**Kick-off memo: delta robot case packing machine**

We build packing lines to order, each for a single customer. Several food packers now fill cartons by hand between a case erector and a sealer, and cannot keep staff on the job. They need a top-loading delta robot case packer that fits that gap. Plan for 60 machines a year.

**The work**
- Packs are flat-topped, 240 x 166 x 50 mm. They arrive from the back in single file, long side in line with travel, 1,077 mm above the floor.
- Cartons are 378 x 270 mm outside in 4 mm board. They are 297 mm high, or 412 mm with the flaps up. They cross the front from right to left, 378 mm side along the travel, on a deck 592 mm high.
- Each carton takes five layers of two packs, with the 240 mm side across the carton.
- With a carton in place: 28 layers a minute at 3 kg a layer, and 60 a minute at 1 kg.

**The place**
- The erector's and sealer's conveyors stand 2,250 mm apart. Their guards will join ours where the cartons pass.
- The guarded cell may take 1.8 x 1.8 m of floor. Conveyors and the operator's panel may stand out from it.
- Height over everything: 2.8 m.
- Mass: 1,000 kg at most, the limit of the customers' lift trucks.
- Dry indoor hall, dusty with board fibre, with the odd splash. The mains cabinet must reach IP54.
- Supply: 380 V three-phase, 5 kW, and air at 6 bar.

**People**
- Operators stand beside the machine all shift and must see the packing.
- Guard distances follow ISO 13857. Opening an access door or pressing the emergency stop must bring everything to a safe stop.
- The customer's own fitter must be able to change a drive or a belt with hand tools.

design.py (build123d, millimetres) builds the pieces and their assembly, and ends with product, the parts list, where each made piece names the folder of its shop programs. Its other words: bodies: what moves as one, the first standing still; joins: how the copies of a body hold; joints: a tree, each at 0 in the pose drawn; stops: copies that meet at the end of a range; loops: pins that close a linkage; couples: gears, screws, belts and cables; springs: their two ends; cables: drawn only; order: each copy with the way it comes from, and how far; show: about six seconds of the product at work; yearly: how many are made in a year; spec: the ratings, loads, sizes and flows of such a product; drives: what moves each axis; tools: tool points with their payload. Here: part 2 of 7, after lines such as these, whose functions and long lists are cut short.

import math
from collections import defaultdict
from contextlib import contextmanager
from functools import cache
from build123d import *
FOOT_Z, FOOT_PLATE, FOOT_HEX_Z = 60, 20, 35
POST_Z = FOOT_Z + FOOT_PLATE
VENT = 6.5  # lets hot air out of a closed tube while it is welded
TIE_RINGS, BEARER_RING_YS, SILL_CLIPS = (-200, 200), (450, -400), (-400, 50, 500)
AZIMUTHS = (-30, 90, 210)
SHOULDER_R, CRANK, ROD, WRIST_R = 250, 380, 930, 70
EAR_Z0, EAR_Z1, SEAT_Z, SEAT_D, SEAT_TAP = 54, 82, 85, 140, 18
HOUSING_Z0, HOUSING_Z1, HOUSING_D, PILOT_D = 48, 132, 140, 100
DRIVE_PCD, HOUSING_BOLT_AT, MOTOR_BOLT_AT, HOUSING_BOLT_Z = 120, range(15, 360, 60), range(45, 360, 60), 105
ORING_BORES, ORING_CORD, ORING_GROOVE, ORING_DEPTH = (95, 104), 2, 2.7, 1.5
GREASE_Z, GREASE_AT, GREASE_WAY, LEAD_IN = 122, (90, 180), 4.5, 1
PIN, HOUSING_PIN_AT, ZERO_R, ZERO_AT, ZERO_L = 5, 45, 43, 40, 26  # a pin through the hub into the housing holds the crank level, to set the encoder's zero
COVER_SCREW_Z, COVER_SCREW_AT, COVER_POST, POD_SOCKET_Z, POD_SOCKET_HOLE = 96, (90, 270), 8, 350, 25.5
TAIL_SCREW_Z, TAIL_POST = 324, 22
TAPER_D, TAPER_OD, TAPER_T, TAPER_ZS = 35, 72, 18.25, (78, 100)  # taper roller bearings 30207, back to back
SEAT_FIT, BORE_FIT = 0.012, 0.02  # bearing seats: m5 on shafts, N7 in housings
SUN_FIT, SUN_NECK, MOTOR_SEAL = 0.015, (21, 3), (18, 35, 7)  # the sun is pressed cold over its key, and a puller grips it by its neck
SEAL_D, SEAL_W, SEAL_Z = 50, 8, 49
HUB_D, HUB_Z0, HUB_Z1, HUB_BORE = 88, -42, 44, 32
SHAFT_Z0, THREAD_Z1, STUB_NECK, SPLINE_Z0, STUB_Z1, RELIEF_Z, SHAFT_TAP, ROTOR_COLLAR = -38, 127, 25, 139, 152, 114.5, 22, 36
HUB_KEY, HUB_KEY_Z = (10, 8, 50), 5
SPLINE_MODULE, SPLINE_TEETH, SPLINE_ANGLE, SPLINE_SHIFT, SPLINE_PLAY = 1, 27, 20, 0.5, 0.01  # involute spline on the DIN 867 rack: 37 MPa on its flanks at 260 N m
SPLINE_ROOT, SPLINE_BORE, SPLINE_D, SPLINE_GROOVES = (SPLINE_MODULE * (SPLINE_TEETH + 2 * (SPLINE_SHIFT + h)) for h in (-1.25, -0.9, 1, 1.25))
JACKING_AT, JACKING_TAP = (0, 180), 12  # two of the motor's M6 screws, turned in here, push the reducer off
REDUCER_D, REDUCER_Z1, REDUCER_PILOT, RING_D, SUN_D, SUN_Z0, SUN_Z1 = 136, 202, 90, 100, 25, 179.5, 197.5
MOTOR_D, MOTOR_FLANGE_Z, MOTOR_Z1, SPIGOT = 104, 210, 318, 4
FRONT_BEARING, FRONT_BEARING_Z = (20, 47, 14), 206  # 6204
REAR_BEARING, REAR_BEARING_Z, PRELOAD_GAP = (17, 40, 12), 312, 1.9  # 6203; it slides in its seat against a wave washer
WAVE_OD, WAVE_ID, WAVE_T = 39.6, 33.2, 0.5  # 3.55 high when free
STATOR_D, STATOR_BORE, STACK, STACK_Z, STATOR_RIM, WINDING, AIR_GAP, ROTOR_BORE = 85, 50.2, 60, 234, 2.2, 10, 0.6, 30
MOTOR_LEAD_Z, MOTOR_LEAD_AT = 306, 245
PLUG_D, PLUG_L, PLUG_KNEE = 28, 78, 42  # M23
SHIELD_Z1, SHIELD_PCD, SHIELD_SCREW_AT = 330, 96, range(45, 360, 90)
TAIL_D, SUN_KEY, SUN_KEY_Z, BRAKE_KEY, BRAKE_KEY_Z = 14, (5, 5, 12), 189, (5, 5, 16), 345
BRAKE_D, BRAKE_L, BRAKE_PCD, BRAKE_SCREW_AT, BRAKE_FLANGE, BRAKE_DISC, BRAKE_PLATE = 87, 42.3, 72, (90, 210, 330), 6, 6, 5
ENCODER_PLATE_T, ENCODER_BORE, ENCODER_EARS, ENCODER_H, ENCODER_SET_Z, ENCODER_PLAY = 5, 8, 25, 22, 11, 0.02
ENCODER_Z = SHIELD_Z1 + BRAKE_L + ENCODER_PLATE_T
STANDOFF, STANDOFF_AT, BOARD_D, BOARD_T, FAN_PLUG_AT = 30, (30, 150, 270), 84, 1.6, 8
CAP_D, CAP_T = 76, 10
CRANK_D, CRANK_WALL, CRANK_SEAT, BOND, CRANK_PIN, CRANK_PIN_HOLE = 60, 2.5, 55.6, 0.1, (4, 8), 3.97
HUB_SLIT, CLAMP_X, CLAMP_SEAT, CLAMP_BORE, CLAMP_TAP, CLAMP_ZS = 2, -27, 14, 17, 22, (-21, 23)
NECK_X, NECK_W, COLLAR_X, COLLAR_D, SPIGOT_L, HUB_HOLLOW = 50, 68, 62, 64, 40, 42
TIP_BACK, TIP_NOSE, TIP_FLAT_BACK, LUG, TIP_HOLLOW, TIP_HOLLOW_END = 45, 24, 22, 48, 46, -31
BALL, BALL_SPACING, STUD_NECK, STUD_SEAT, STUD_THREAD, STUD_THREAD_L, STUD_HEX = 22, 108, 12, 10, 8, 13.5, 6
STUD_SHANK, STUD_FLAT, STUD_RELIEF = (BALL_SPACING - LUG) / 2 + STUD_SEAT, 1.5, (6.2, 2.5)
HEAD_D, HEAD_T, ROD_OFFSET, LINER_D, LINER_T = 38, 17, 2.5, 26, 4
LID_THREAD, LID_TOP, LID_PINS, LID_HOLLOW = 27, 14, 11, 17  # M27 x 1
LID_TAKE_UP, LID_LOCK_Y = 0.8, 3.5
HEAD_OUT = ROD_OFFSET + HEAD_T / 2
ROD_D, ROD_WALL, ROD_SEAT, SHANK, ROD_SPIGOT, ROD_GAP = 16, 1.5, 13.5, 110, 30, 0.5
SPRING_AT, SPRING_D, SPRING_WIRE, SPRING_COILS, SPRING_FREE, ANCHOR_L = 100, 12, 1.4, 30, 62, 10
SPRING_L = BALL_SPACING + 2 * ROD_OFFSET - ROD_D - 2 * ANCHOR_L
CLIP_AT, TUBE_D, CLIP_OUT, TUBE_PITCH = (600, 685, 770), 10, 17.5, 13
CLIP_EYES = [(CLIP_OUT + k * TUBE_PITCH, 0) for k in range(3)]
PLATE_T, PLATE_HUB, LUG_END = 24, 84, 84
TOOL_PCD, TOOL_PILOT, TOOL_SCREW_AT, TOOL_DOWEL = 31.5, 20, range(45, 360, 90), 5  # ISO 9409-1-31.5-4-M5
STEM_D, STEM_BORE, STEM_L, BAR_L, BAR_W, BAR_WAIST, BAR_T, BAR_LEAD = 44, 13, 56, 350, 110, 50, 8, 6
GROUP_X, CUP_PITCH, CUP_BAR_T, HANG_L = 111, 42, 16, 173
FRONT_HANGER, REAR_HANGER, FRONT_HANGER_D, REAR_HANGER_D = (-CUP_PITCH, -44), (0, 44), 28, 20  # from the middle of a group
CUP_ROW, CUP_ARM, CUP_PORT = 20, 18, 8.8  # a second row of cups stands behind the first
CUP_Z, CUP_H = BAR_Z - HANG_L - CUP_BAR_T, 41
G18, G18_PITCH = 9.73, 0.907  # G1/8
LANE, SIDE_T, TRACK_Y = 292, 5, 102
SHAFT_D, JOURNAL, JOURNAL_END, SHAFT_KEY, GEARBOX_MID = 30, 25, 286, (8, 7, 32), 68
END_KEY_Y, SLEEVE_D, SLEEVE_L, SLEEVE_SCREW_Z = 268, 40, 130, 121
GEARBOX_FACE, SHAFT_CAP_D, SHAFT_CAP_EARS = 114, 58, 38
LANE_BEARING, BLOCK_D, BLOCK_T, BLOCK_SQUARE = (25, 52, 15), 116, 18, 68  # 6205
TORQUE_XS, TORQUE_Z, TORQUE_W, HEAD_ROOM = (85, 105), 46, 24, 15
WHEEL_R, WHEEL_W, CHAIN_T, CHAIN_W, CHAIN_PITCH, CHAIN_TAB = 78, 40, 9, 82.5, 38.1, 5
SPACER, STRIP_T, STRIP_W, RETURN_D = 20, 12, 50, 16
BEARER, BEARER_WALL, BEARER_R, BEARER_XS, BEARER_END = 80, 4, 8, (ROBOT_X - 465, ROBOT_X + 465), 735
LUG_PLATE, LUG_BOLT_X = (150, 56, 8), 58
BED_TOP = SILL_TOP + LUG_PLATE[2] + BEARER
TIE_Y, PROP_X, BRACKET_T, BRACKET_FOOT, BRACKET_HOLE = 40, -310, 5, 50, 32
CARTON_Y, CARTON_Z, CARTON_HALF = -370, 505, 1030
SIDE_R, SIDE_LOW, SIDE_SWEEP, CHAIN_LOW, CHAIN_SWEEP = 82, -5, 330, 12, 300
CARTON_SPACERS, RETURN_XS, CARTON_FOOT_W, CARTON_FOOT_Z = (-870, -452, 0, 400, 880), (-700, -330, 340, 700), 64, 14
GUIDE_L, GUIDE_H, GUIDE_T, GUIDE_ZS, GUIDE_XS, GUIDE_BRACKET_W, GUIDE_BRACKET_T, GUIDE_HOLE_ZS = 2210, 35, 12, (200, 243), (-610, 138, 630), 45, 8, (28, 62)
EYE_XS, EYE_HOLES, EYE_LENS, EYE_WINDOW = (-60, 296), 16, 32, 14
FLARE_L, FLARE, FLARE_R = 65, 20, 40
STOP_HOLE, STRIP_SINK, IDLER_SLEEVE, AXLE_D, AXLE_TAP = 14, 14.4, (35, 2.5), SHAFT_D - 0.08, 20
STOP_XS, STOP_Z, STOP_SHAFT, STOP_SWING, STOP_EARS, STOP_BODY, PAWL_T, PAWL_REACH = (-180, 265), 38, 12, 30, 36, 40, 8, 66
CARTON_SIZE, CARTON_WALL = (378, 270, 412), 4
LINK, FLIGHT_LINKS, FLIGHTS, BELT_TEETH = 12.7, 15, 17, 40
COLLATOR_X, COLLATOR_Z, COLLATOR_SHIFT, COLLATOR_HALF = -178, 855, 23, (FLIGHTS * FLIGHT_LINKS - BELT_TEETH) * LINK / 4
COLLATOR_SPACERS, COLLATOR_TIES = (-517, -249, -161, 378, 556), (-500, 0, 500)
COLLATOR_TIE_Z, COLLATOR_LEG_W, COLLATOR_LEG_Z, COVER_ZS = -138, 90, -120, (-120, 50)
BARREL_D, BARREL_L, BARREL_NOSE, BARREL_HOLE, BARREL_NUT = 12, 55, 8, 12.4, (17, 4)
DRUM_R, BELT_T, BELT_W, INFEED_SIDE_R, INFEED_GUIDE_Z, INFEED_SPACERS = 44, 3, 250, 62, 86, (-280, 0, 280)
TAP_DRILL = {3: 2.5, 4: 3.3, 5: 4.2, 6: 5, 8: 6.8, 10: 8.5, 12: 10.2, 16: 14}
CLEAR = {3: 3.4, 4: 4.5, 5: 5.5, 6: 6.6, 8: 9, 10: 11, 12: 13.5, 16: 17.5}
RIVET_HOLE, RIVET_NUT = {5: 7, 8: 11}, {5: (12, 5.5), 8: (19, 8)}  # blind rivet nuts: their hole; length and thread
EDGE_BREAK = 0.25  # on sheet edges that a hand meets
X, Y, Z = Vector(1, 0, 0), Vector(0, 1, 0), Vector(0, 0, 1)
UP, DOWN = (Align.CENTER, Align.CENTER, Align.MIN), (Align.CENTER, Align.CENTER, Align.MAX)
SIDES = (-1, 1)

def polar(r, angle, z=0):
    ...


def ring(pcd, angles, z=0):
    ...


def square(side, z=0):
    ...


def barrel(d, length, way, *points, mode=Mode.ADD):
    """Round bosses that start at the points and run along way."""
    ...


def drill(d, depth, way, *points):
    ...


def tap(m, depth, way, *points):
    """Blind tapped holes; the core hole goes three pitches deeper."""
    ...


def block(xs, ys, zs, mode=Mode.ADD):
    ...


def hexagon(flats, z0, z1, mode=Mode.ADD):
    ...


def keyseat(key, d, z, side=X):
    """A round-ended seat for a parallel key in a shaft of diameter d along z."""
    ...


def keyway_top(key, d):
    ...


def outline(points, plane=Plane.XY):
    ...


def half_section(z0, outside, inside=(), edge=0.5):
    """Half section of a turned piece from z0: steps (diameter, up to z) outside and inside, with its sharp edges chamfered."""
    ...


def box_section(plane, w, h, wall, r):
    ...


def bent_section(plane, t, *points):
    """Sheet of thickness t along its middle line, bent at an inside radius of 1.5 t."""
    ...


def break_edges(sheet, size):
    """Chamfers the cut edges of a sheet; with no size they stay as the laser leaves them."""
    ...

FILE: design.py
# ================================================================ shoulder drive, along z
def make_bearing_housing():
    with BuildPart() as housing:
        revolve(half_section(HOUSING_Z0, [(PILOT_D - 0.03, SEAT_Z), (HOUSING_D, HOUSING_Z1)], [(TAPER_OD - BORE_FIT, TAPER_ZS[0]), (TAPER_OD - 8, TAPER_ZS[1]), (TAPER_OD - BORE_FIT, HOUSING_Z1 - SPIGOT), (REDUCER_PILOT, HOUSING_Z1)], 0.8), Axis.Z)
        drill(PIN + 0.03, 7, Z, polar(DRIVE_PCD / 2, HOUSING_PIN_AT, SEAT_Z), polar(ZERO_R, ZERO_AT, HOUSING_Z0))
        for a in GREASE_AT:  # grease goes in from below until it shows at the side
            tap(8, 12, -polar(1, a), polar(HOUSING_D / 2, a, GREASE_Z))
            drill(GREASE_WAY, HOUSING_D / 2, polar(1, a), (0, 0, GREASE_Z))
        drill(CLEAR[8], HOUSING_Z1, Z, *ring(DRIVE_PCD, HOUSING_BOLT_AT, SEAT_Z))
        drill(14, HOUSING_Z1, Z, *ring(DRIVE_PCD, HOUSING_BOLT_AT, HOUSING_BOLT_Z))
        tap(6, 15, -Z, *ring(DRIVE_PCD, MOTOR_BOLT_AT, HOUSING_Z1))
        for a in COVER_SCREW_AT:
            tap(5, 12, -polar(1, a), polar(HOUSING_D / 2, a, COVER_SCREW_Z))
    return housing.part


def spline_section(play=0):
    """The output spline's teeth, from the shaft's roots to the bottom of the carrier's grooves."""
    pressure, radii = math.radians(SPLINE_ANGLE), (SPLINE_ROOT / 2, SPLINE_MODULE * SPLINE_TEETH / 2, SPLINE_GROOVES / 2)
    thickness = math.pi / 2 + 2 * SPLINE_SHIFT * math.tan(pressure) + play / SPLINE_MODULE
    rolls = [math.acos(SPLINE_MODULE * SPLINE_TEETH / 2 * math.cos(pressure) / r) for r in radii]
    halves = [math.degrees(thickness / SPLINE_TEETH + math.tan(pressure) - pressure - math.tan(roll) + roll) for roll in rolls]
    pitch = 360 / SPLINE_TEETH
    with BuildSketch() as section:
        with BuildLine():
            for a in (k * pitch for k in range(SPLINE_TEETH)):
                for s in SIDES:
                    ThreePointArc(*[polar(r, a + s * half) for r, half in zip(radii, halves)])
                ThreePointArc(*[polar(radii[2], a + s * halves[2]) for s in (-1, 0, 1)])
                ThreePointArc(*[polar(radii[0], a + turn) for turn in (halves[0], pitch / 2, pitch - halves[0])])
        make_face()
    return section.sketch


def output_shaft_blank():
    with BuildPart() as shaft:
        revolve(half_section(SHAFT_Z0, [(HUB_BORE - 0.02, HUB_Z1), (SEAL_D, TAPER_ZS[0] - TAPER_T), (TAPER_D + SEAT_FIT, RELIEF_Z + 1), (TAPER_D, THREAD_Z1), (SPLINE_D, STUB_Z1)], edge=1), Axis.Z)
        revolve(half_section(RELIEF_Z, [(TAPER_D + 1, RELIEF_Z + 3)], [(TAPER_D - 2.4, RELIEF_Z + 3)], 0), Axis.Z, mode=Mode.SUBTRACT)  # ends the M35 x 1.5 thread
        revolve(half_section(THREAD_Z1, [(TAPER_D, SPLINE_Z0)], [(STUB_NECK, SPLINE_Z0)], 0), Axis.Z, mode=Mode.SUBTRACT)  # the hob runs out here
        tap(10, SHAFT_TAP, Z, (0, 0, SHAFT_Z0))
    return shaft.part


def make_output_shaft():
    with BuildPart() as shaft:
        add(output_shaft_blank())
        keyseat(HUB_KEY, HUB_BORE, HUB_KEY_Z)
        with BuildSketch(Plane.XY.offset(SPLINE_Z0)):
            Circle(TAPER_D / 2)
            add(spline_section(), mode=Mode.SUBTRACT)
        extrude(amount=STUB_Z1 - SPLINE_Z0, mode=Mode.SUBTRACT)
    return shaft.part


def make_motor_housing():
    d, od, w = FRONT_BEARING
    with BuildPart() as housing:
        revolve(half_section(REDUCER_Z1 - SPIGOT, [(RING_D - 0.03, REDUCER_Z1), (REDUCER_D, MOTOR_FLANGE_Z), (MOTOR_D, MOTOR_Z1)],
                             [(MOTOR_SEAL[1], FRONT_BEARING_Z), (od - BORE_FIT, FRONT_BEARING_Z + w), (STATOR_D - 2 * STATOR_RIM + 1.4, STACK_Z), (STATOR_D + 0.05, MOTOR_Z1)]), Axis.Z)
        drill(CLEAR[6], MOTOR_FLANGE_Z - REDUCER_Z1, Z, *ring(DRIVE_PCD, MOTOR_BOLT_AT, REDUCER_Z1))
        tap(4, 11, -Z, *ring(SHIELD_PCD, SHIELD_SCREW_AT, MOTOR_Z1))
        drill(10, MOTOR_D / 4, -polar(1, MOTOR_LEAD_AT), polar(MOTOR_D / 2, MOTOR_LEAD_AT, MOTOR_LEAD_Z))  # M10, for the lead connector
    return housing.part


def make_end_shield():
    d, od, w = REAR_BEARING
    with BuildPart() as shield:
        revolve(half_section(REAR_BEARING_Z, [(STATOR_D + 0.02, MOTOR_Z1), (MOTOR_D, SHIELD_Z1)], [(od + 0.01, REAR_BEARING_Z + w + PRELOAD_GAP), (d + 5, SHIELD_Z1)]), Axis.Z)
        for a in COVER_SCREW_AT:
            tap(5, 9, -polar(1, a), polar(MOTOR_D / 2, a, TAIL_SCREW_Z))
        drill(CLEAR[4], SHIELD_Z1 - MOTOR_Z1, Z, *ring(SHIELD_PCD, SHIELD_SCREW_AT, MOTOR_Z1))
        drill(4, SHIELD_Z1 - REAR_BEARING_Z, Z, *ring(BRAKE_PCD, BRAKE_SCREW_AT, REAR_BEARING_Z))
    return shield.part


def wave_line(radius):
    turns = [math.radians(10 * i) for i in range(36)]
    wave = (PRELOAD_GAP - WAVE_T) / 2
    return Edge.make_spline([(radius * math.cos(a), radius * math.sin(a), wave + wave * math.cos(3 * a)) for a in turns], periodic=True)


def make_bearing_spring():
    with BuildPart() as washer:
        sheet = Face.make_surface_from_curves(wave_line(WAVE_ID / 2), wave_line(WAVE_OD / 2))  # the waved underside
        extrude(sheet, amount=WAVE_T, dir=(0, 0, 1))
    return washer.part


def make_rotor_shaft():
    seat = STACK_Z - 2
    with BuildPart() as shaft:
        revolve(half_section(SUN_Z0 + 1, [(TAIL_D + SUN_FIT, SUN_Z1), (MOTOR_SEAL[0], FRONT_BEARING_Z), (FRONT_BEARING[0] + SEAT_FIT, FRONT_BEARING_Z + FRONT_BEARING[2]), (26, seat - 6), (ROTOR_COLLAR, seat), (ROTOR_BORE - 0.04, seat + STACK + 4), (22, REAR_BEARING_Z),
                                          (REAR_BEARING[0] + SEAT_FIT, REAR_BEARING_Z + REAR_BEARING[2] + 2), (TAIL_D - 0.02, ENCODER_Z - 4), (ENCODER_BORE - ENCODER_PLAY, ENCODER_Z + 16)]), Axis.Z)
        keyseat(SUN_KEY, TAIL_D, SUN_KEY_Z)
        keyseat(BRAKE_KEY, TAIL_D, BRAKE_KEY_Z)
    return shaft.part


def make_encoder_plate():
    with BuildPart() as plate:
        with BuildSketch():
            Circle(BRAKE_D / 2)
            Circle(9, mode=Mode.SUBTRACT)
        extrude(amount=ENCODER_PLATE_T)
        drill(CLEAR[4], ENCODER_PLATE_T, Z, *ring(BRAKE_PCD, BRAKE_SCREW_AT))
        drill(3, ENCODER_PLATE_T, Z, *ring(BRAKE_PCD, STANDOFF_AT), *ring(2 * ENCODER_EARS, (0, 180)))
    return plate.part


def make_joint_board():
    """Brake switch and lead junction of one shoulder."""
    with BuildPart() as board:
        barrel(BOARD_D, BOARD_T, Z, (0, 0, 0))
        drill(3.2, BOARD_T, Z, *ring(BRAKE_PCD, STANDOFF_AT))
    return board.part


def make_taper_cup():
    with BuildPart() as cup:
        revolve(outline([(29, 0), (TAPER_OD / 2 - 1, 0), (TAPER_OD / 2, 1), (TAPER_OD / 2, 15), (32.7, 15)], Plane.XZ), Axis.Z)
    return cup.part


def make_taper_cone():
    with BuildPart() as cone:
        with PolarLocations(26.73, 17):
            with Locations(Location((0, 0, 9.24), (0, 11.93, 0))):
                Cone(4.15, 4.54, 11.5)
        revolve(outline([(TAPER_D / 2, 1.25), (22.4, 1.25), (22.4, 3.5), (21.5, 3.5), (23.5, 15), (26.4, 15), (26.4, TAPER_T), (TAPER_D / 2 + 1, TAPER_T), (TAPER_D / 2, TAPER_T - 1)], Plane.XZ), Axis.Z)
    return cone.part


def make_lock_nut():
    with BuildPart() as nut:
        revolve(half_section(0, [(44, 2), (52, 9)], [(TAPER_D, 9)], 0), Axis.Z)
        with PolarLocations(26, 4):
            Box(4, 5, 20, mode=Mode.SUBTRACT)
    return nut.part


def shaft_seal(d, od, w):
    with BuildPart() as seal:
        revolve(outline([(d / 2 + 1, 0), (od / 2, 0), (od / 2, w), (od / 2 - 1.5, w), (od / 2 - 1.5, 1.5), (d / 2 + 2.5, 1.5), (d / 2 + 2.5, w - 1), (d / 2 + 1, w - 1), (d / 2, w - 2.2), (d / 2 + 1, w - 4)], Plane.XZ), Axis.Z)
    return seal.part


def make_output_seal():
    return shaft_seal(SEAL_D, TAPER_OD, SEAL_W)


def make_motor_seal():
    return shaft_seal(*MOTOR_SEAL)


def make_o_ring(bore):
    with BuildPart() as seal:
        Torus((bore + ORING_CORD) / 2, ORING_CORD / 2)
    return seal.part


def make_reducer_ring():
    with BuildPart() as case:
        revolve(half_section(HOUSING_Z1 - SPIGOT + 0.5, [(REDUCER_PILOT - 0.03, HOUSING_Z1), (REDUCER_D, REDUCER_Z1)], [(58, HOUSING_Z1 + 10), (RING_D, REDUCER_Z1)], 0.8), Axis.Z)
        drill(CLEAR[6], REDUCER_Z1 - HOUSING_Z1, Z, *ring(DRIVE_PCD, MOTOR_BOLT_AT, HOUSING_Z1))
        drill(6, JACKING_TAP, Z, *ring(DRIVE_PCD, JACKING_AT, HOUSING_Z1))
        drill(CLEAR[6], REDUCER_Z1, Z, *ring(DRIVE_PCD, JACKING_AT, HOUSING_Z1 + JACKING_TAP))
        for bore, z in zip(ORING_BORES, (HOUSING_Z1, REDUCER_Z1 - ORING_DEPTH)):
            revolve(half_section(z, [(bore + ORING_CORD + ORING_GROOVE, z + ORING_DEPTH)], [(bore + ORING_CORD - ORING_GROOVE, z + ORING_DEPTH)], 0), Axis.Z, mode=Mode.SUBTRACT)
    return case.part


def make_reducer_carrier():
    planets, planet_d = ring((RING_D + SUN_D) / 2, (60, 180, 300)), (RING_D - SUN_D) / 2 - 0.6
    with BuildPart() as carrier:
        revolve(half_section(THREAD_Z1 + 0.5, [(52, 145), (92, STUB_Z1)], [(SPLINE_GROOVES + 1, SPLINE_Z0 - 1), (SPLINE_BORE, STUB_Z1)]), Axis.Z)
        extrude(Pos(0, 0, THREAD_Z1) * spline_section(SPLINE_PLAY), STUB_Z1 - THREAD_Z1, dir=Z, mode=Mode.SUBTRACT)
        barrel(12, REDUCER_Z1 - SPIGOT - 152.2, Z, *[p + Z * 152 for p in planets])  # their ends are the thrust faces
        barrel(planet_d, 20, Z, *[p + Z * 153 for p in planets])
        barrel(SUN_D - 0.6, 21, Z, (0, 0, 153))
        barrel(92, 4.5, Z, (0, 0, 174))
        barrel(planet_d, 16, Z, *[p + Z * (SUN_Z0 + 0.5) for p in planets])
    return carrier.part


def make_reducer_sun():
    with BuildPart() as sun:
        revolve(half_section(SUN_Z0, [(SUN_D - 0.6, SUN_Z1 - SUN_NECK[1]), (SUN_NECK[0], SUN_Z1)], [(TAIL_D, SUN_Z1)]), Axis.Z)
        block((0, keyway_top(SUN_KEY, TAIL_D)), (-SUN_KEY[0] / 2, SUN_KEY[0] / 2), (SUN_Z0, SUN_Z1), Mode.SUBTRACT)
    return sun.part


def make_stator_stack():
    with BuildPart() as stack:
        revolve(half_section(0, [(STATOR_D, STACK)], [(STATOR_BORE, STACK)], 0.3), Axis.Z)
        with Locations((0, 0, STACK / 2)):
            with PolarLocations(STATOR_BORE / 2, 12):
                Box(4, 2, STACK, mode=Mode.SUBTRACT)
    return stack.part


def make_stator_windings():
    with BuildPart() as windings:
        for z in (-WINDING, STACK):
            revolve(half_section(z, [(STATOR_D - 2 * STATOR_RIM - 3, z + WINDING)], [(STATOR_BORE + 5, z + WINDING)], 2), Axis.Z)
    return windings.part


def make_rotor():
    with BuildPart() as rotor:
        revolve(half_section(-2, [(STATOR_BORE - 2 * AIR_GAP, STACK + 2)], [(ROTOR_BORE, STACK + 2)]), Axis.Z)
        with Locations((0, 0, STACK / 2)):
            with PolarLocations(STATOR_BORE / 2, 10):
                Box(7, 0.8, STACK + 4, mode=Mode.SUBTRACT)
    return rotor.part


def make_motor_connector():
    with BuildPart() as connector:
        barrel(10, 7, -Z, (0, 0, 0))
        block((-8, 8), (-8, 8), (0, 16))
        barrel(13, 12, X, (8, 0, 8))
    return connector.part


def make_brake_body():
    low = BRAKE_FLANGE + BRAKE_DISC + BRAKE_PLATE + 0.2
    with BuildPart() as body:
        barrel(BRAKE_D, BRAKE_FLANGE, Z, (0, 0, 0))
        barrel(BRAKE_D, BRAKE_L - low, Z, (0, 0, low))
        barrel(8, low, Z, *ring(BRAKE_PCD, BRAKE_SCREW_AT))
        drill(25, BRAKE_L, Z, (0, 0, 0))
        drill(4.3, BRAKE_L, Z, *ring(BRAKE_PCD, BRAKE_SCREW_AT))
    return body.part


def make_brake_plate():
    low = BRAKE_FLANGE + BRAKE_DISC
    with BuildPart() as plate:
        barrel(BRAKE_D - 1, BRAKE_PLATE, Z, (0, 0, low))
        drill(25, BRAKE_PLATE, Z, (0, 0, low))
        drill(8.4, BRAKE_PLATE, Z, *ring(BRAKE_PCD, BRAKE_SCREW_AT, low))
    return plate.part


def make_brake_disc():
    with BuildPart() as disc:
        revolve(half_section(BRAKE_FLANGE, [(62, BRAKE_FLANGE + BRAKE_DISC), (24, BRAKE_FLANGE + 18)], [(TAIL_D, BRAKE_FLANGE + 18)], 0), Axis.Z)
        block((0, keyway_top(BRAKE_KEY, TAIL_D)), (-BRAKE_KEY[0] / 2, BRAKE_KEY[0] / 2), (0, BRAKE_L), Mode.SUBTRACT)
    return disc.part


def make_encoder_body():
    with BuildPart() as body:
        with BuildSketch():
            SlotCenterToCenter(2 * ENCODER_EARS, 9)
        extrude(amount=4)
        barrel(40, ENCODER_H, Z, (0, 0, 0))
        drill(16.2, 18, Z, (0, 0, 0))
        drill(4, 20, X, (0, 0, ENCODER_SET_Z))
        drill(CLEAR[3], 4, Z, *ring(2 * ENCODER_EARS, (0, 180)))
    return body.part


def make_encoder_hub():
    with BuildPart() as hub:
        revolve(half_section(1, [(16, 17)], [(ENCODER_BORE, 17)]), Axis.Z)
        drill(3, 8, X, (0, 0, ENCODER_SET_Z))
    return hub.part


def make_standoff():
    with BuildPart() as standoff:
        hexagon(5.5, 0, STANDOFF)
        barrel(3, 4, -Z, (0, 0, 0))
        drill(3, 8, -Z, (0, 0, STANDOFF))
    return standoff.part


def make_pod_socket():
    with BuildPart() as socket:
        barrel(25, 15, -Z, (0, 0, 0))
        hexagon(30, 0, 5)
        barrel(22, 10, Z, (0, 0, 5))
    return socket.part


def make_pod_plug():
    with BuildPart() as plug:
        revolve(half_section(6, [(PLUG_D, 30), (PLUG_D - 2, PLUG_L - 10), (22, PLUG_L + 6)], [(22, 15), (0, PLUG_L + 6)]), Axis.Z)
    return plug.part


def make_pod_angle_plug():
    with BuildPart() as plug:
        revolve(half_section(6, [(PLUG_D, 26), (PLUG_D - 2, PLUG_KNEE + 14)], [(22, 15), (0, PLUG_KNEE + 14)]), Axis.Z)
        barrel(PLUG_D - 4, PLUG_L - PLUG_D / 2, Y, (0, 0, PLUG_KNEE))
    return plug.part


# ================================================================ crank, rods and moving plate
def hub_outline(end):
    reach, turn = math.hypot(NECK_X, NECK_W / 2), math.atan2(NECK_W / 2, NECK_X)
    touch = polar(HUB_D / 2, math.degrees(turn + math.acos(HUB_D / 2 / reach)))
    side = [(touch.X, touch.Y), (NECK_X, NECK_W / 2)] + [(end, NECK_W / 2)] * (end > NECK_X)
    with BuildSketch() as plan:
        Circle(HUB_D / 2)
        Polygon(*[(x, -y) for x, y in side], *side[::-1], align=None)
    return plan.sketch


def make_crank_hub():
    """x runs along the crank, z along the shoulder's axis."""
    spigot = CRANK_SEAT - BOND
    with BuildPart() as hub:
        extrude(Pos(0, 0, HUB_Z0) * hub_outline(NECK_X), HUB_Z1 - HUB_Z0)
        barrel(COLLAR_D, COLLAR_X - NECK_X, X, (NECK_X, 0, 0))
        barrel(spigot, SPIGOT_L, X, (COLLAR_X, 0, 0))
        drill(HUB_HOLLOW, SPIGOT_L + 20, -X, (COLLAR_X + SPIGOT_L, 0, 0))
        drill(HUB_BORE, HUB_Z1 - HUB_Z0, Z, (0, 0, HUB_Z0))
        chamfer([e for e in hub.edges().filter_by(GeomType.CIRCLE) if abs(e.radius - HUB_BORE / 2) < 0.01 or abs(e.radius - spigot / 2) < 0.01 and e.center().X > COLLAR_X + 1], 0.8)
        block((0, keyway_top(HUB_KEY, HUB_BORE)), (-HUB_KEY[0] / 2, HUB_KEY[0] / 2), (HUB_Z0, HUB_Z1), Mode.SUBTRACT)
        block((-HUB_D, 0), (-HUB_SLIT / 2, HUB_SLIT / 2), (HUB_Z0, HUB_Z1), Mode.SUBTRACT)
        drill(CLAMP_BORE, HUB_D, Y, *[(CLAMP_X, CLAMP_SEAT, z) for z in CLAMP_ZS])
        drill(CLEAR[8], CLAMP_SEAT, Y, *[(CLAMP_X, 0, z) for z in CLAMP_ZS])
        tap(8, CLAMP_TAP, -Y, *[(CLAMP_X, 0, z) for z in CLAMP_ZS])
        drill(PIN + 0.03, ZERO_L, -Z, polar(ZERO_R, ZERO_AT, HUB_Z1))
        drill(CLEAR[6], HUB_Z1 - HUB_Z0 - ZERO_L, Z, polar(ZERO_R, ZERO_AT, HUB_Z0))
        drill(CRANK_PIN_HOLE, CRANK_D, Z, (COLLAR_X + SPIGOT_L / 2, 0, 0))
    return hub.part


def make_crank_cap():
    with BuildPart() as cap:
        revolve(half_section(-3, [(HUB_BORE - 0.1, 0), (CAP_D, CAP_T)], [(CLEAR[10], CAP_T)], 0), Axis.Z)
        revolve(outline([(0, CAP_T - 11.3), (11.3, CAP_T), (0, CAP_T)], Plane.XZ), Axis.Z, mode=Mode.SUBTRACT)  # countersink
        chamfer(cap.faces().sort_by(Axis.Z)[-1].outer_wire().edges(), 2.5)
        chamfer(cap.faces().sort_by(Axis.Z)[0].outer_wire().edges(), 0.5)
    return cap.part


def round_tube(d, wall, length):
    with BuildPart() as tube:
        with BuildSketch():
            Circle(d / 2)
            Circle(d / 2 - wall, mode=Mode.SUBTRACT)
        extrude(amount=length)
    return tube.part


def seated_tube(d, wall, length, seat, depth):
    """Drawn tube with both ends bored to size for bonded spigots."""
    with BuildPart() as tube:
        revolve(half_section(0, [(d, length)], [(seat, depth), (d - 2 * wall, length - depth), (seat, length)], 0), Axis.Z)
    return tube.part


CRANK_TUBE_L = CRANK - TIP_BACK - COLLAR_X
CRANK_PIN_ZS = (SPIGOT_L / 2, CRANK_TUBE_L - SPIGOT_L / 2)


def make_crank_tube():
    """Two pins in one line set the elbow's axis parallel to the shoulder's."""
    with BuildPart() as tube:
        add(seated_tube(CRANK_D, CRANK_WALL, CRANK_TUBE_L, CRANK_SEAT, SPIGOT_L + 2))
        drill(CRANK_PIN_HOLE, CRANK_D, -X, *[(0, 0, z) for z in CRANK_PIN_ZS])
    return tube.part


def stud_seats(middle, across):
    """A ball stud goes in from each side of a lug: the bored seat takes its bending, the thread holds it in."""
    drill(STUD_THREAD, LUG, across, middle - across * (LUG / 2))
    for s in SIDES:
        drill(STUD_NECK, STUD_SEAT, across * -s, middle + across * (s * LUG / 2))


def make_crank_tip():
    """z runs along the crank, from the elbow's axis, which is y."""
    start = -TIP_BACK - SPIGOT_L
    with BuildPart() as tip:
        revolve(half_section(start, [(CRANK_SEAT - BOND, -TIP_BACK), (CRANK_D, TIP_NOSE)], [(TIP_HOLLOW, TIP_HOLLOW_END), (0, TIP_NOSE)], 0), Axis.Z)
        fillet(tip.faces().sort_by(Axis.Z)[-1].edges(), 14)
        chamfer(tip.faces().sort_by(Axis.Z)[0].edges(), 0.8)
        for s in SIDES:
            block((-CRANK_D, CRANK_D), (s * LUG / 2, s * CRANK_D), (-TIP_FLAT_BACK, TIP_NOSE), Mode.SUBTRACT)
        stud_seats(Vector(), Y)
        drill(CRANK_PIN_HOLE, CRANK_D, Y, (0, 0, -TIP_BACK - SPIGOT_L / 2))
    return tip.part


def make_ball_stud():
    end, top = -STUD_SHANK - STUD_THREAD_L, BALL / 2 - STUD_FLAT
    with BuildPart() as stud:
        Sphere(BALL / 2)
        revolve(half_section(end, [(STUD_THREAD, -STUD_SHANK - STUD_RELIEF[1]), (STUD_RELIEF[0], -STUD_SHANK), (STUD_NECK - 0.03, 0)], edge=0), Axis.Z)
        chamfer(stud.faces().sort_by(Axis.Z)[0].edges(), 0.9)
        block((-BALL, BALL), (-BALL, BALL), (top, BALL), Mode.SUBTRACT)
        drill(STUD_HEX, STUD_HEX + 2.5, -Z, (0, 0, top))
        hexagon(STUD_HEX, top - STUD_HEX, BALL, Mode.SUBTRACT)
    return stud.part


def rod_end_blank():
    with BuildPart() as blank:
        Sphere(HEAD_D / 2)
        revolve(half_section(-SHANK - ROD_SPIGOT, [(ROD_SEAT - BOND, -SHANK), (ROD_D, 0)], edge=0), Axis.Z)
        chamfer(blank.faces().sort_by(Axis.Z)[0].edges(), 0.6)
        drill(HEAD_D, HEAD_D, Z, (0, 0, HEAD_D / 2 - 1))
    return blank.part


def make_rod_end():
    """z runs along the rod; the ball's centre lies ROD_OFFSET toward -y, where the stud comes in."""
    with BuildPart() as end:
        add(rod_end_blank())
        block((-HEAD_D, HEAD_D), (-HEAD_T / 2, HEAD_T / 2), (-ROD, HEAD_D), Mode.INTERSECT)
        drill(LINER_D - 3, HEAD_T, -Y, (0, HEAD_T / 2, 0))
        drill(LINER_D, HEAD_OUT + LINER_T, -Y, (0, HEAD_T / 2, 0))
        drill(LID_THREAD, HEAD_OUT - 1, -Y, (0, HEAD_T / 2, 0))
        drill(4, ROD_D, Y, (0, -ROD_D / 2, -SPRING_AT))
        drill(3, HEAD_D, Z, (0, LID_LOCK_Y, 0))  # its set screw bites into the lid and locks it
    return end.part


def make_ball_liner():
    with BuildPart() as liner:
        barrel(LINER_D + 0.06, LINER_T, -Z, (0, 0, 0))
        chamfer(liner.faces().sort_by(Axis.Z)[0].edges(), 0.4)
        Sphere(BALL / 2, mode=Mode.SUBTRACT)
    return liner.part


def make_ball_lid():
    """The outer half of the seat; it stands clear of the liner, and is screwed onto the ball until play and wear are taken up."""
    with BuildPart() as lid:
        revolve(half_section(LID_TAKE_UP, [(LINER_D - 0.4, 2.5), (LID_THREAD, LID_TOP)], edge=0), Axis.Z)
        chamfer(lid.faces().sort_by(Axis.Z)[-1].edges(), 0.8)
        with BuildSketch(Plane.XZ):
            Circle(BALL / 2)
            Polygon((0, 0), (BALL, 0), (BALL, 7), (0, 7), align=None, mode=Mode.INTERSECT)
        revolve(axis=Axis.Z, mode=Mode.SUBTRACT)
        drill(LID_HOLLOW, BALL / 2 + 0.5, Z, (0, 0, 0))
        drill(2.5, 3, -Z, *[(s * LID_PINS, 0, LID_TOP) for s in SIDES])  # for a pin spanner
    return lid.part


def make_rod_tube():
    """It stops short of both shoulders: one jig, with a mandrel in each ball seat, sets length and twist of all six rods while they cure."""
    return seated_tube(ROD_D, ROD_WALL, ROD - 2 * (SHANK + ROD_GAP), ROD_SEAT, ROD_SPIGOT + 2)


def make_rod_spring():
    return round_tube(SPRING_D, SPRING_WIRE, SPRING_L)


def make_spring_anchor():
    with BuildPart() as anchor:
        barrel(4, 8, -Z, (0, 0, 0))
        hexagon(7, 0, 3)
        block((-5.5, 5.5), (-1, 1), (3, ANCHOR_L))
        drill(3, 2, Y, (0, -1, ANCHOR_L - 3))
    return anchor.part


def make_tube_clip():
    """Bonded round a rod, it leads three vacuum tubes beside it."""
    with BuildPart() as clip:
        with BuildSketch():
            Circle(ROD_D / 2 + 3)
            with Locations(CLIP_EYES[1]):
                SlotCenterToCenter(2 * TUBE_PITCH, TUBE_D + 8)
            with Locations((ROD_D / 2 + 3, 0)):
                Rectangle(14, TUBE_D + 8)
            Circle(ROD_D / 2 + BOND, mode=Mode.SUBTRACT)
            with Locations(*CLIP_EYES):
                Circle(TUBE_D / 2 + 0.5, mode=Mode.SUBTRACT)
        extrude(amount=6, both=True)
    return clip.part


def make_moving_plate():
    with BuildPart() as plate:
        with BuildSketch() as plan:
            Circle(PLATE_HUB / 2)
            with PolarLocations(LUG_END / 2, 3, AZIMUTHS[0]):
                RectangleRounded(LUG_END, LUG, 4)
            fillet([v for v in plan.vertices() if abs(math.hypot(v.X, v.Y) - PLATE_HUB / 2) < 0.01], 10)
        extrude(amount=PLATE_T / 2, both=True)
        drill(TOOL_PILOT, PLATE_T, Z, (0, 0, -PLATE_T / 2))
        drill(5, PLATE_T, Z, *ring(TOOL_PCD, TOOL_SCREW_AT, -PLATE_T / 2))
        drill(TOOL_DOWEL, 7, Z, polar(TOOL_PCD / 2, 0, -PLATE_T / 2))
        for a in AZIMUTHS:
            stud_seats(polar(WRIST_R, a), polar(1, a + 90))
    return plate.part


# ================================================================ vacuum head
HANGERS = [(s * (GROUP_X + x), y) for x, y in (FRONT_HANGER, REAR_HANGER) for s in SIDES]


def make_tool_stem():
    with BuildPart() as stem:
        revolve(half_section(0, [(STEM_D, STEM_L), (TOOL_PILOT - 0.03, STEM_L + 5)], [(STEM_BORE, STEM_L + 5)]), Axis.Z)
        drill(CLEAR[5], STEM_L, Z, *ring(TOOL_PCD, TOOL_SCREW_AT))
        drill(TOOL_DOWEL + 0.1, 7, -Z, polar(TOOL_PCD / 2, 0, STEM_L))
    return stem.part


def gripper_blank():
    wing = GROUP_X + FRONT_HANGER[0] - 15
    with BuildPart() as bar:
        with BuildSketch() as plan:
            Rectangle(BAR_L, BAR_WAIST)
            with Locations(*[(s * (BAR_L / 2 + wing) / 2, 0) for s in SIDES]):
                Rectangle(BAR_L / 2 - wing, BAR_W)
            fillet(plan.vertices(), 6)
            with Locations(*[(s * (BAR_L / 2 + wing) / 2, 0) for s in SIDES]):
                RectangleRounded(BAR_L / 2 - wing - 28, BAR_W - 44, 18, mode=Mode.SUBTRACT)
        extrude(amount=BAR_T)
        drill(CLEAR[5], BAR_T, Z, *ring(TOOL_PCD, TOOL_SCREW_AT))
        drill(CLEAR[6], BAR_T, Z, *HANGERS)
    return bar.part


def make_gripper_bar():
    with BuildPart() as bar:
        add(gripper_blank())
        for s in SIDES:  # the bevels push a leaning flap aside
            extrude(outline([(s * (BAR_L / 2 - BAR_LEAD), 0), (s * BAR_L / 2, 0), (s * BAR_L / 2, BAR_LEAD)], Plane.XZ), BAR_W, both=True, mode=Mode.SUBTRACT)
    return bar.part


def hanger(d):
    with BuildPart() as bar:
        barrel(d, HANG_L, Z, (0, 0, 0))
        tap(6, 18, Z, (0, 0, 0))
        tap(6, 18, -Z, (0, 0, HANG_L))
    return bar.part


def make_front_hanger():
    return hanger(FRONT_HANGER_D)


def make_rear_hanger():
    return hanger(REAR_HANGER_D)


CUP_ARMS = [(-CUP_PITCH, FRONT_HANGER[1]), REAR_HANGER, (CUP_PITCH, FRONT_HANGER[1])]  # each ends in an eye for a hanger, so one bar serves both sides
CUPS = [(x, s * CUP_ROW) for x, _ in CUP_ARMS for s in SIDES]
CUP_WAYS = [(Vector(x, -math.copysign(CUP_ROW + 13, y)), Y * math.copysign(1, y)) for x, y in CUP_ARMS]  # mouth and way of each cross drilling
CUP_WAY_L, CUP_TAP, CUP_PLUG = 2 * CUP_ROW + 13, 9, 8

def make_cup_bar():
    """Each tube feeds two cups through a cross drilling, which a sealed set screw shuts."""
    with BuildPart() as bar:
        with BuildSketch() as plan:
            Rectangle(2 * CUP_PITCH, 12)
            for (x, y), (mouth, way) in zip(CUP_ARMS, CUP_WAYS):
                end = y + way.Y * CUP_ARM / 2
                with Locations((x, (mouth.Y + end) / 2)):
                    Rectangle(CUP_ARM, abs(end - mouth.Y))
            fillet(plan.vertices(), 5)
        extrude(amount=CUP_BAR_T / 2, both=True)
        for d, depth in ((G18, CUP_TAP), (CUP_PORT, CUP_TAP + 3)):
            drill(d, depth, -Z, *[(x, 0, CUP_BAR_T / 2) for x, _ in CUP_ARMS])
            drill(d, depth, Z, *[(*p, -CUP_BAR_T / 2) for p in CUPS])
        for mouth, way in CUP_WAYS:
            drill(TAP_DRILL[6], CUP_WAY_L, way, mouth)
            drill(6, CUP_PLUG, way, mouth)
        drill(CLEAR[6], CUP_BAR_T, Z, *[(*p, -CUP_BAR_T / 2) for p in CUP_ARMS])
    return bar.part


def make_cup_fitting():
    with BuildPart() as fitting:
        hexagon(14, -5, 0)
        barrel(G18, 7.5, Z, (0, 0, 0))
        barrel(8, 11, -Z, (0, 0, 0))
        drill(3.5, 20, -Z, (0, 0, 8))
    return fitting.part


def make_cup():
    folds = [(6, -5), (6, -11), (13.8, -16.2), (13.8, -17.3), (9.6, -22.5), (13.8, -27.7), (13.8, -28.9), (9.6, -34.1), (15, -CUP_H)]
    with BuildPart() as cup:
        revolve(outline(folds + [(r - 2, z) for r, z in reversed(folds)], Plane.XZ), Axis.Z)
    return cup.part


def make_tube_fitting():
    with BuildPart() as fitting:
        barrel(G18, 6, -Z, (0, 0, 0))
        hexagon(17, 0, 7)
        barrel(16.5, 23, Z, (0, 0, 0))
        drill(6, 10, Z, (0, 0, -6))
        drill(TUBE_D, 19, Z, (0, 0, 4))
    return fitting.part


# ================================================================ conveyor bed
BEARER_NUTS = [(t * 18, lane + s * (LANE / 2 + SIDE_T + way * BRACKET_HOLE)) for lane, way in ((CARTON_Y, 1), (0, -1)) for s in SIDES for t in SIDES]


def make_bearer():
    with BuildPart() as bearer:
        extrude(box_section(Plane.XZ, BEARER, BEARER, BEARER_WALL, BEARER_R), BEARER_END, both=True)
        drill(RIVET_HOLE[8], BEARER_WALL, -Z, *[(x, y, BEARER / 2) for x, y in BEARER_NUTS])
        drill(5, BEARER_WALL, -Z, (0, BEARER_RING_YS[0], BEARER / 2))
        drill(5, BEARER_WALL, -X, (BEARER / 2, BEARER_RING_YS[1], 0))
    return bearer.part


def bed_tube(length, tapped=()):
    with BuildPart() as tube:
        extrude(box_section(Plane.XY, BEARER, BEARER, BEARER_WALL, BEARER_R), length)
        drill(VENT, BEARER_WALL, -Y, (0, BEARER / 2, length / 2))
        for z in tapped:
            drill(5, BEARER_WALL, X, (-BEARER / 2, 0, z))
    return tube.part


def make_bed_tie():
    return bed_tube(BEARER_XS[1] - BEARER_XS[0] - BEARER, [x - BEARER_XS[0] - BEARER / 2 for x in TIE_RINGS])


def make_bed_leg():
    return bed_tube(BED_TOP - BEARER - POST_Z)


def make_bearer_cap():
    with BuildPart() as cap:
        with BuildSketch():
            RectangleRounded(BEARER, BEARER, BEARER_R)
        extrude(amount=3)
    return cap.part


def make_leg_plate():
    with BuildPart() as plate:
        with BuildSketch():
            RectangleRounded(BEARER, BEARER, BEARER_R)
        extrude(amount=FOOT_PLATE)
        drill(16, FOOT_PLATE, Z, (0, 0, 0))
    return plate.part


def make_bearer_lug():
    with BuildPart() as lug:
        with BuildSketch():
            RectangleRounded(*LUG_PLATE[:2], 8)
        extrude(amount=LUG_PLATE[2])
        drill(CLEAR[10], LUG_PLATE[2], Z, *[(s * LUG_BOLT_X, 0, 0) for s in SIDES])  # M8, with room for the two weldments to stray
    return lug.part


def lane_foot(width, height, way):
    """An angle that stands on a bearer; y = 0 lies against the conveyor's side, and way turns the foot out or in."""
    t = BRACKET_T
    with BuildPart() as foot:
        extrude(bent_section(Plane.YZ, t, (t / 2, height + 14), (t / 2, t / 2), (way * BRACKET_FOOT, t / 2)), width / 2, both=True)
        drill(CLEAR[8], t, Z, *[(s * 18, way * BRACKET_HOLE, 0) for s in SIDES])
        drill(CLEAR[5], t, Y, *[(s * 18, 0, height) for s in SIDES])
    return foot.part


def make_carton_foot():
    return lane_foot(CARTON_FOOT_W, CARTON_Z + CARTON_FOOT_Z - BED_TOP, 1)


def make_collator_leg():
    return lane_foot(COLLATOR_LEG_W, COLLATOR_Z + COLLATOR_LEG_Z - BED_TOP, -1)


# ================================================================ parts that the three conveyors share
SPACER_Z, INFEED_SPACER_Z = WHEEL_R - STRIP_T - SPACER / 2, DRUM_R - STRIP_T - SPACER / 2
BLOCK_DIAMOND = [p.rotate(Axis.Z, 45) for p in square(BLOCK_SQUARE)]
RETURN_Z = CHAIN_LOW - RETURN_D / 2
END_SEAT, END_SEAT_Y = (*SHAFT_KEY[:2], SHAFT_KEY[2] + 12), END_KEY_Y + 6  # runs out at the shaft's end, where the key is driven in


def side_holes(s, d, points):
    """Holes (x, z) through a side plate whose inner face is y = 0; s is -1 for the near side."""
    drill(d, SIDE_T, Y * s, *[(x, 0, z) for x, z in points])


def eye_holes(s, x, z):
    """A photocell looks through the side plate here."""
    side_holes(s, EYE_WINDOW, [(x, z)])
    side_holes(s, 4, [(x + t * EYE_HOLES, z - EYE_LENS) for t in SIDES])


def shaft_holes(s, half):
    side_holes(s, 40, [(-half, 0)])
    side_holes(s, CLEAR[8], [(p.X - half, p.Y) for p in (BLOCK_DIAMOND if s > 0 else square(BLOCK_SQUARE))])
    if s > 0:  # the gearmotor's side
        side_holes(s, HEAD_ROOM, [(p.X - half, p.Y) for p in square(BLOCK_SQUARE)])
        side_holes(s, 5, [(x - half, TORQUE_Z) for x in TORQUE_XS])


def make_torque_arm():
    """It stays on the gearmotor, which hangs on the shaft and comes off from outside."""
    with BuildPart() as arm:
        with BuildSketch():
            Circle(BLOCK_D / 2 + 4)
            with Locations((TORQUE_XS[1] / 2, -TORQUE_Z)):
                Rectangle(TORQUE_XS[1], TORQUE_W)
            with Locations((TORQUE_XS[1], -TORQUE_Z)):
                Circle(TORQUE_W / 2)
        extrude(amount=BRACKET_T)
        for d, points in ((40, [(0, 0, 0)]), (CLEAR[8], square(BLOCK_SQUARE)), (HEAD_ROOM, BLOCK_DIAMOND), (CLEAR[5], [(x, -TORQUE_Z, 0) for x in TORQUE_XS])):
            drill(d, BRACKET_T, Z, *points)
    return arm.part


def make_bearing_block():
    d, od, w = LANE_BEARING
    with BuildPart() as housing:
        revolve(half_section(0, [(BLOCK_D, BLOCK_T)], [(od - BORE_FIT, w), (od - 7, BLOCK_T)]), Axis.Z)
        drill(8, BLOCK_T, Z, *square(BLOCK_SQUARE))
    return housing.part


def make_drive_shaft():
    shoulder = LANE / 2 - LANE_BEARING[2]
    with BuildPart() as shaft:
        revolve(half_section(-LANE / 2 - 3, [(JOURNAL + SEAT_FIT, -shoulder), (SHAFT_D - 0.03, shoulder), (JOURNAL + SEAT_FIT, LANE / 2 + 3), (JOURNAL - 0.03, JOURNAL_END)], edge=0.8), Axis.Z)
        for s in SIDES:
            keyseat(SHAFT_KEY, SHAFT_D, s * TRACK_Y)
        keyseat(END_SEAT, JOURNAL, END_SEAT_Y)
    return shaft.part


def make_idler_axle():
    with BuildPart() as axle:
        revolve(half_section(-LANE / 2, [(AXLE_D, LANE / 2)], edge=1), Axis.Z)
        for s in SIDES:
            tap(10, AXLE_TAP, Z * -s, (0, 0, s * LANE / 2))
    return axle.part


def make_idler_wheel():
    hub_end = LANE / 2 - TRACK_Y - 0.3
    with BuildPart() as wheel:
        revolve(half_section(-WHEEL_W / 2, [(2 * WHEEL_R, WHEEL_W / 2), (50, hub_end)], [(SHAFT_D, hub_end)], 1), Axis.Z)
    return wheel.part


def make_idler_sleeve():
    return round_tube(*IDLER_SLEEVE, 2 * TRACK_Y - WHEEL_W - 0.6)


def sprocket(teeth, gap):
    with BuildPart() as wheel:
        revolve(half_section(-WHEEL_W, [(56, -WHEEL_W / 2), (2 * WHEEL_R, WHEEL_W / 2)], [(SHAFT_D, WHEEL_W / 2)], 1), Axis.Z)
        drill(gap, WHEEL_W, Z, *ring(2 * WHEEL_R - 3, [k * 360 / teeth for k in range(teeth)], -WHEEL_W / 2))
        block((0, keyway_top(SHAFT_KEY, SHAFT_D)), (-SHAFT_KEY[0] / 2, SHAFT_KEY[0] / 2), (-WHEEL_W, WHEEL_W), Mode.SUBTRACT)
        drill(8, 30, Y, (0, 0, -0.75 * WHEEL_W))
    return wheel.part


def make_sprocket():
    return sprocket(25, 9)


def make_belt_sprocket():
    return sprocket(BELT_TEETH, 7)


def drum(end):
    with BuildPart() as shell:
        revolve(half_section(-end, [(44, 2 - BELT_W / 2 - 3), (2 * DRUM_R, BELT_W / 2 + 1), (44, end)], [(SHAFT_D, 45 - BELT_W / 2), (2 * DRUM_R - 8, BELT_W / 2 - 45), (SHAFT_D, end)], 0), Axis.Z)
    return shell.part


def make_drive_drum():
    with BuildPart() as shell:
        add(drum(BELT_W / 2 + 3))
        block((0, keyway_top(SHAFT_KEY, SHAFT_D)), (-SHAFT_KEY[0] / 2, SHAFT_KEY[0] / 2), (-LANE, LANE), Mode.SUBTRACT)
        drill(8, DRUM_R, Y, (0, 0, TRACK_Y))
    return shell.part


def make_idler_drum():
    return drum(LANE / 2 - 0.3)


def make_gearmotor():
    """z is the hollow shaft's axis, from the flange; the motor lies along x."""
    mid = GEARBOX_MID
    with BuildPart() as case:
        with BuildSketch(Plane.XY.offset(22)):
            with Locations((0, 12)):
                RectangleRounded(120, 144, 22)
        extrude(amount=GEARBOX_FACE - 22)
        barrel(120, 22, Z, (0, 0, 0))
        barrel(104, 215, X, (45, 50, mid))
        barrel(116, 14, X, (60, 50, mid))
        barrel(116, 55, X, (240, 50, mid))
        for a in range(15, 360, 30):  # cooling fins
            with Locations(Location((160, 50, mid), (a, 0, 0)) * Pos(0, 0, 54)):
                Box(150, 3, 8)
        block((115, 195), (12, 88), (mid + 40, mid + 88))
        drill(SLEEVE_D + 0.1, SLEEVE_L, Z, (0, 0, 0))
        drill(8, 16, Z, *square(BLOCK_SQUARE))
        drill(4, 10, -Z, *[(0, s * SHAFT_CAP_EARS, GEARBOX_FACE) for s in SIDES])
    return case.part


def make_collator_encoder():
    with BuildPart() as encoder:
        barrel(58, 40, X, (295, 50, GEARBOX_MID))
        chamfer(encoder.faces().sort_by(Axis.X)[-1].edges(), 3)
    return encoder.part


def make_shaft_cap():
    """It covers the hollow shaft's end and its set screws."""
    top = SLEEVE_L + 6
    with BuildPart() as cap:
        with BuildSketch(Plane.XY.offset(GEARBOX_FACE)):
            SlotCenterToCenter(2 * SHAFT_CAP_EARS, 12, rotation=90)
        extrude(amount=3)
        revolve(half_section(GEARBOX_FACE, [(SHAFT_CAP_D, top)], edge=0), Axis.Z)
        drill(SHAFT_CAP_D - 6, top - GEARBOX_FACE - 3, Z, (0, 0, GEARBOX_FACE))
        drill(CLEAR[4], 3, Z, *[(0, s * SHAFT_CAP_EARS, GEARBOX_FACE) for s in SIDES])
    return cap.part


def make_gearmotor_sleeve():
    with BuildPart() as sleeve:
        revolve(half_section(20, [(SLEEVE_D, SLEEVE_L)], [(JOURNAL, SLEEVE_L)]), Axis.Z)
        block((0, keyway_top(SHAFT_KEY, JOURNAL)), (-SHAFT_KEY[0] / 2, SHAFT_KEY[0] / 2), (0, SLEEVE_L), Mode.SUBTRACT)
        for way in (X, -Y):
            drill(6, SLEEVE_D, way, (0, 0, SLEEVE_SCREW_Z))
    return sleeve.part


def make_cross_bar():
    with BuildPart() as bar:
        Box(SPACER, LANE, SPACER)
        for s in SIDES:
            tap(8, 18, Y * -s, (0, s * LANE / 2, 0))
            drill(6, SPACER, Z, (0, s * TRACK_Y, -SPACER / 2))
    return bar.part


def make_return_bar():
    with BuildPart() as bar:
        barrel(RETURN_D, LANE, Y, (0, -LANE / 2, 0))
        for s in SIDES:
            tap(6, 14, Y * -s, (0, s * LANE / 2, 0))
    return bar.part


def wear_strip(bars, overhang):
    with BuildPart() as strip:
        block((bars[0] - overhang, bars[-1] + overhang), (-STRIP_W / 2, STRIP_W / 2), (0, STRIP_T))
        with Locations(*[(x, 0, STRIP_T) for x in bars]):
            CounterSinkHole(CLEAR[6] / 2, STRIP_SINK / 2, STRIP_T, 90)
    return strip.part


def make_carton_strip():
    return wear_strip(CARTON_SPACERS, 60)


def make_collator_strip():
    return wear_strip(COLLATOR_SPACERS, 55)


def make_infeed_strip():
    return wear_strip(INFEED_SPACERS, 65)


# ================================================================ carton conveyor
def teardrop(r, low, sweep):
    """Side view of the carton conveyor: round ends of radius r that sweep up into an underside at height low."""
    crest = CARTON_HALF - math.sqrt((r + sweep) ** 2 - (sweep - low) ** 2)
    end, centre = Vector(CARTON_HALF, 0), Vector(crest, low - sweep)
    touch = end + (centre - end).normalized() * r
    with BuildSketch(Plane.XZ) as view:
        with BuildLine():
            Line((-CARTON_HALF, r), (CARTON_HALF, r))
            Line((-crest, low), (crest, low))
            for s in SIDES:
                ThreePointArc((s * CARTON_HALF, r), (s * (CARTON_HALF + r), 0), (s * touch.X, touch.Y))
                TangentArc((s * crest, low), (s * touch.X, touch.Y), tangent=(s, 0))
        make_face()
    return view.sketch


def carton_side(s, edge):
    with BuildPart() as side:
        extrude(teardrop(SIDE_R, SIDE_LOW, SIDE_SWEEP), SIDE_T, dir=Y * s)
        break_edges(side.part, edge)
        shaft_holes(s, CARTON_HALF)
        side_holes(s, CLEAR[10], [(CARTON_HALF, 0)])
        side_holes(s, CLEAR[8], [(x, SPACER_Z) for x in CARTON_SPACERS])
        side_holes(s, CLEAR[6], [(x, RETURN_Z + 1) for x in RETURN_XS])
        side_holes(s, 5, [(x, z) for x in GUIDE_XS for z in GUIDE_HOLE_ZS] + [(x + t * 18, CARTON_FOOT_Z) for x in BEARER_XS for t in SIDES])
        side_holes(s, STOP_HOLE, [(x, STOP_Z) for x in STOP_XS])
        if s < 0:
            side_holes(s, 5, [(x + t * STOP_EARS, STOP_Z) for x in STOP_XS for t in SIDES])
            side_holes(s, 13, [(x, STOP_Z) for x in (-560, -510, 75, 480, 575)])
            side_holes(s, CLEAR[8], [(CARTON_SPACERS[0] - 32, SPACER_Z)])
            with BuildSketch(Plane.XZ):
                with Locations((-400, STOP_Z)):
                    SlotOverall(30, CLEAR[8])
            extrude(amount=SIDE_T, mode=Mode.SUBTRACT)
    return side.part


def make_carton_front_side(edge=EDGE_BREAK):
    return carton_side(-1, edge)


def make_carton_back_side(edge=EDGE_BREAK):
    return carton_side(1, edge)


def make_slat_chain():
    top = teardrop(WHEEL_R + CHAIN_T, CHAIN_LOW + 1, CHAIN_SWEEP)
    path = top.faces()[0].outer_wire()
    slats = round(path.length / CHAIN_PITCH)
    with BuildPart() as chain:
        extrude(top, CHAIN_W / 2, both=True)
        bore, tabs = (teardrop(WHEEL_R - less, CHAIN_LOW + 1 + CHAIN_T + less, CHAIN_SWEEP + CHAIN_T + less) for less in (0, CHAIN_TAB))
        extrude(tabs, CHAIN_W, both=True, mode=Mode.SUBTRACT)
        extrude(bore, STRIP_W / 2 + 0.3, both=True, mode=Mode.SUBTRACT)  # leaves the tabs that straddle the wear strip
        for s in SIDES:
            extrude(Pos(0, s * (STRIP_W / 2 + CHAIN_TAB)) * bore, CHAIN_W, dir=Y * s, mode=Mode.SUBTRACT)
        with Locations(*[Plane(path @ (k / slats), x_dir=path % (k / slats), z_dir=Y) for k in range(slats)]):
            Box(5, 9, CHAIN_W, mode=Mode.SUBTRACT)  # gaps between the slats
    return chain.part


def guide_bracket(rail_z):
    with BuildPart() as bracket:
        with BuildSketch(Plane.XZ):
            with Locations((0, (rail_z + GUIDE_H / 2 + 8) / 2)):
                RectangleRounded(GUIDE_BRACKET_W, rail_z + GUIDE_H / 2 - 8, 5)
            with Locations((0, rail_z - 14)):
                SlotCenterToCenter(28, CLEAR[5] + 1, rotation=90, mode=Mode.SUBTRACT)
        extrude(amount=-GUIDE_BRACKET_T)
        drill(CLEAR[5], GUIDE_BRACKET_T, Y, *[(0, 0, z) for z in GUIDE_HOLE_ZS])
    return bracket.part


def make_front_guide_bracket():
    return guide_bracket(GUIDE_ZS[0])


def make_back_guide_bracket():
    return guide_bracket(GUIDE_ZS[1])


def make_guide_rail():
    """Its entry end is bent outward, to gather a carton that comes in off the middle."""
    knee = Vector(GUIDE_L / 2 - FLARE_L, 0)
    with BuildPart() as rail:
        with BuildSketch():
            with BuildLine():
                FilletPolyline((-GUIDE_L / 2, 0), knee, knee + polar(FLARE_L, FLARE), radius=FLARE_R)
            trace(line_width=GUIDE_T)
        extrude(amount=GUIDE_H / 2, both=True)
        drill(5, GUIDE_T, Y, *[(x, -GUIDE_T / 2, 0) for x in GUIDE_XS])
        drill(4, GUIDE_T, Y, *[(x + s * EYE_HOLES, -GUIDE_T / 2, 0) for x in EYE_XS for s in SIDES])
    return rail.part


def make_photocell():
    with BuildPart() as cell:
        block((-22, 22), (-4, 0), (-9, 20))
        block((-22, 22), (-18, 0), (20, 44))
        barrel(12, 2, Y, (0, 0, EYE_LENS))
        drill(CLEAR[4], 4, -Y, *[(s * EYE_HOLES, 0, 0) for s in SIDES])
    return cell.part


def make_barrel_photocell():
    """It looks along z, out of the face of the sheet that it is nutted into."""
    with BuildPart() as cell:
        revolve(half_section(BARREL_NOSE - BARREL_L, [(BARREL_D, BARREL_NOSE)]), Axis.Z)
    return cell.part


def make_barrel_nut():
    return thin_nut(BARREL_D, *BARREL_NUT)


def make_stop_actuator():
    with BuildPart() as body:
        with BuildSketch():
            SlotCenterToCenter(2 * STOP_EARS, 14)
        extrude(amount=6)
        revolve(half_section(0, [(56, STOP_BODY)], edge=2), Axis.Z)
        for s in SIDES:
            barrel(12, 16, X * s, (s * 22, -12, 26))  # air ports
        drill(24.1, STOP_BODY, Z, (0, 0, 0))
        drill(CLEAR[5], 6, Z, *[(s * STOP_EARS, 0, 0) for s in SIDES])
    return body.part


def make_stop_rotor():
    with BuildPart() as rotor:
        revolve(half_section(1, [(24, STOP_BODY + 14)], [(STOP_SHAFT + 0.04, STOP_BODY + 14)]), Axis.Z)
        drill(5, 12, -Y, (0, 0, STOP_BODY + 7))
    return rotor.part


def make_stop_shaft():
    with BuildPart() as shaft:
        barrel(STOP_SHAFT, LANE + 2 * SIDE_T + STOP_BODY + 16, Y, (0, -LANE / 2 - SIDE_T - STOP_BODY - 13, 0))
    return shaft.part


def make_stop_pawl():
    with BuildPart() as pawl:
        with BuildSketch(Plane.XZ) as view:
            Polygon((0, -12), (0, 12), (-PAWL_REACH, 12), (-PAWL_REACH, 84), (-PAWL_REACH - 10, 84), (-PAWL_REACH - 20, 30), (-PAWL_REACH - 20, -12), align=None)
            fillet([v for v in view.sketch_local.vertices() if v.X < -1], 4)
            Circle(16)
            Circle(STOP_SHAFT / 2 + 0.1, mode=Mode.SUBTRACT)
        extrude(amount=PAWL_T / 2, both=True)
    return pawl.part


def make_stop_bush():
    with BuildPart() as bush:
        revolve(half_section(-6, [(STOP_HOLE + 0.04, 0), (20, 1)], [(STOP_SHAFT + 0.08, 1)], 0), Axis.Z)
    return bush.part


def make_carton():
    length, width, height = CARTON_SIZE
    with BuildPart() as carton:
        Box(length, width, height, align=UP)
        with Locations((0, 0, 2 * CARTON_WALL)):
            Box(length - 2 * CARTON_WALL, width - 2 * CARTON_WALL, height, align=UP, mode=Mode.SUBTRACT)
        crease = height - width / 2 + 20
        block((length / 2 - CARTON_WALL, length), (CARTON_WALL - width / 2, width / 2 - CARTON_WALL), (crease, height), Mode.SUBTRACT)
        with Locations(Location((length / 2 - CARTON_WALL / 2, 0, crease - 2), (0, 20, 0))):  # the end flap hangs open
            Box(width / 2, width - 2 * CARTON_WALL - 2, CARTON_WALL, align=(Align.MIN, Align.CENTER, Align.CENTER))
    return carton.part


# ================================================================ collating conveyor
COLLATOR_LEG_XS = [x - COLLATOR_X for x in BEARER_XS]
COLLATOR_BARS = [(x, SPACER_Z) for x in COLLATOR_SPACERS] + [(x, COLLATOR_TIE_Z) for x in COLLATOR_TIES]
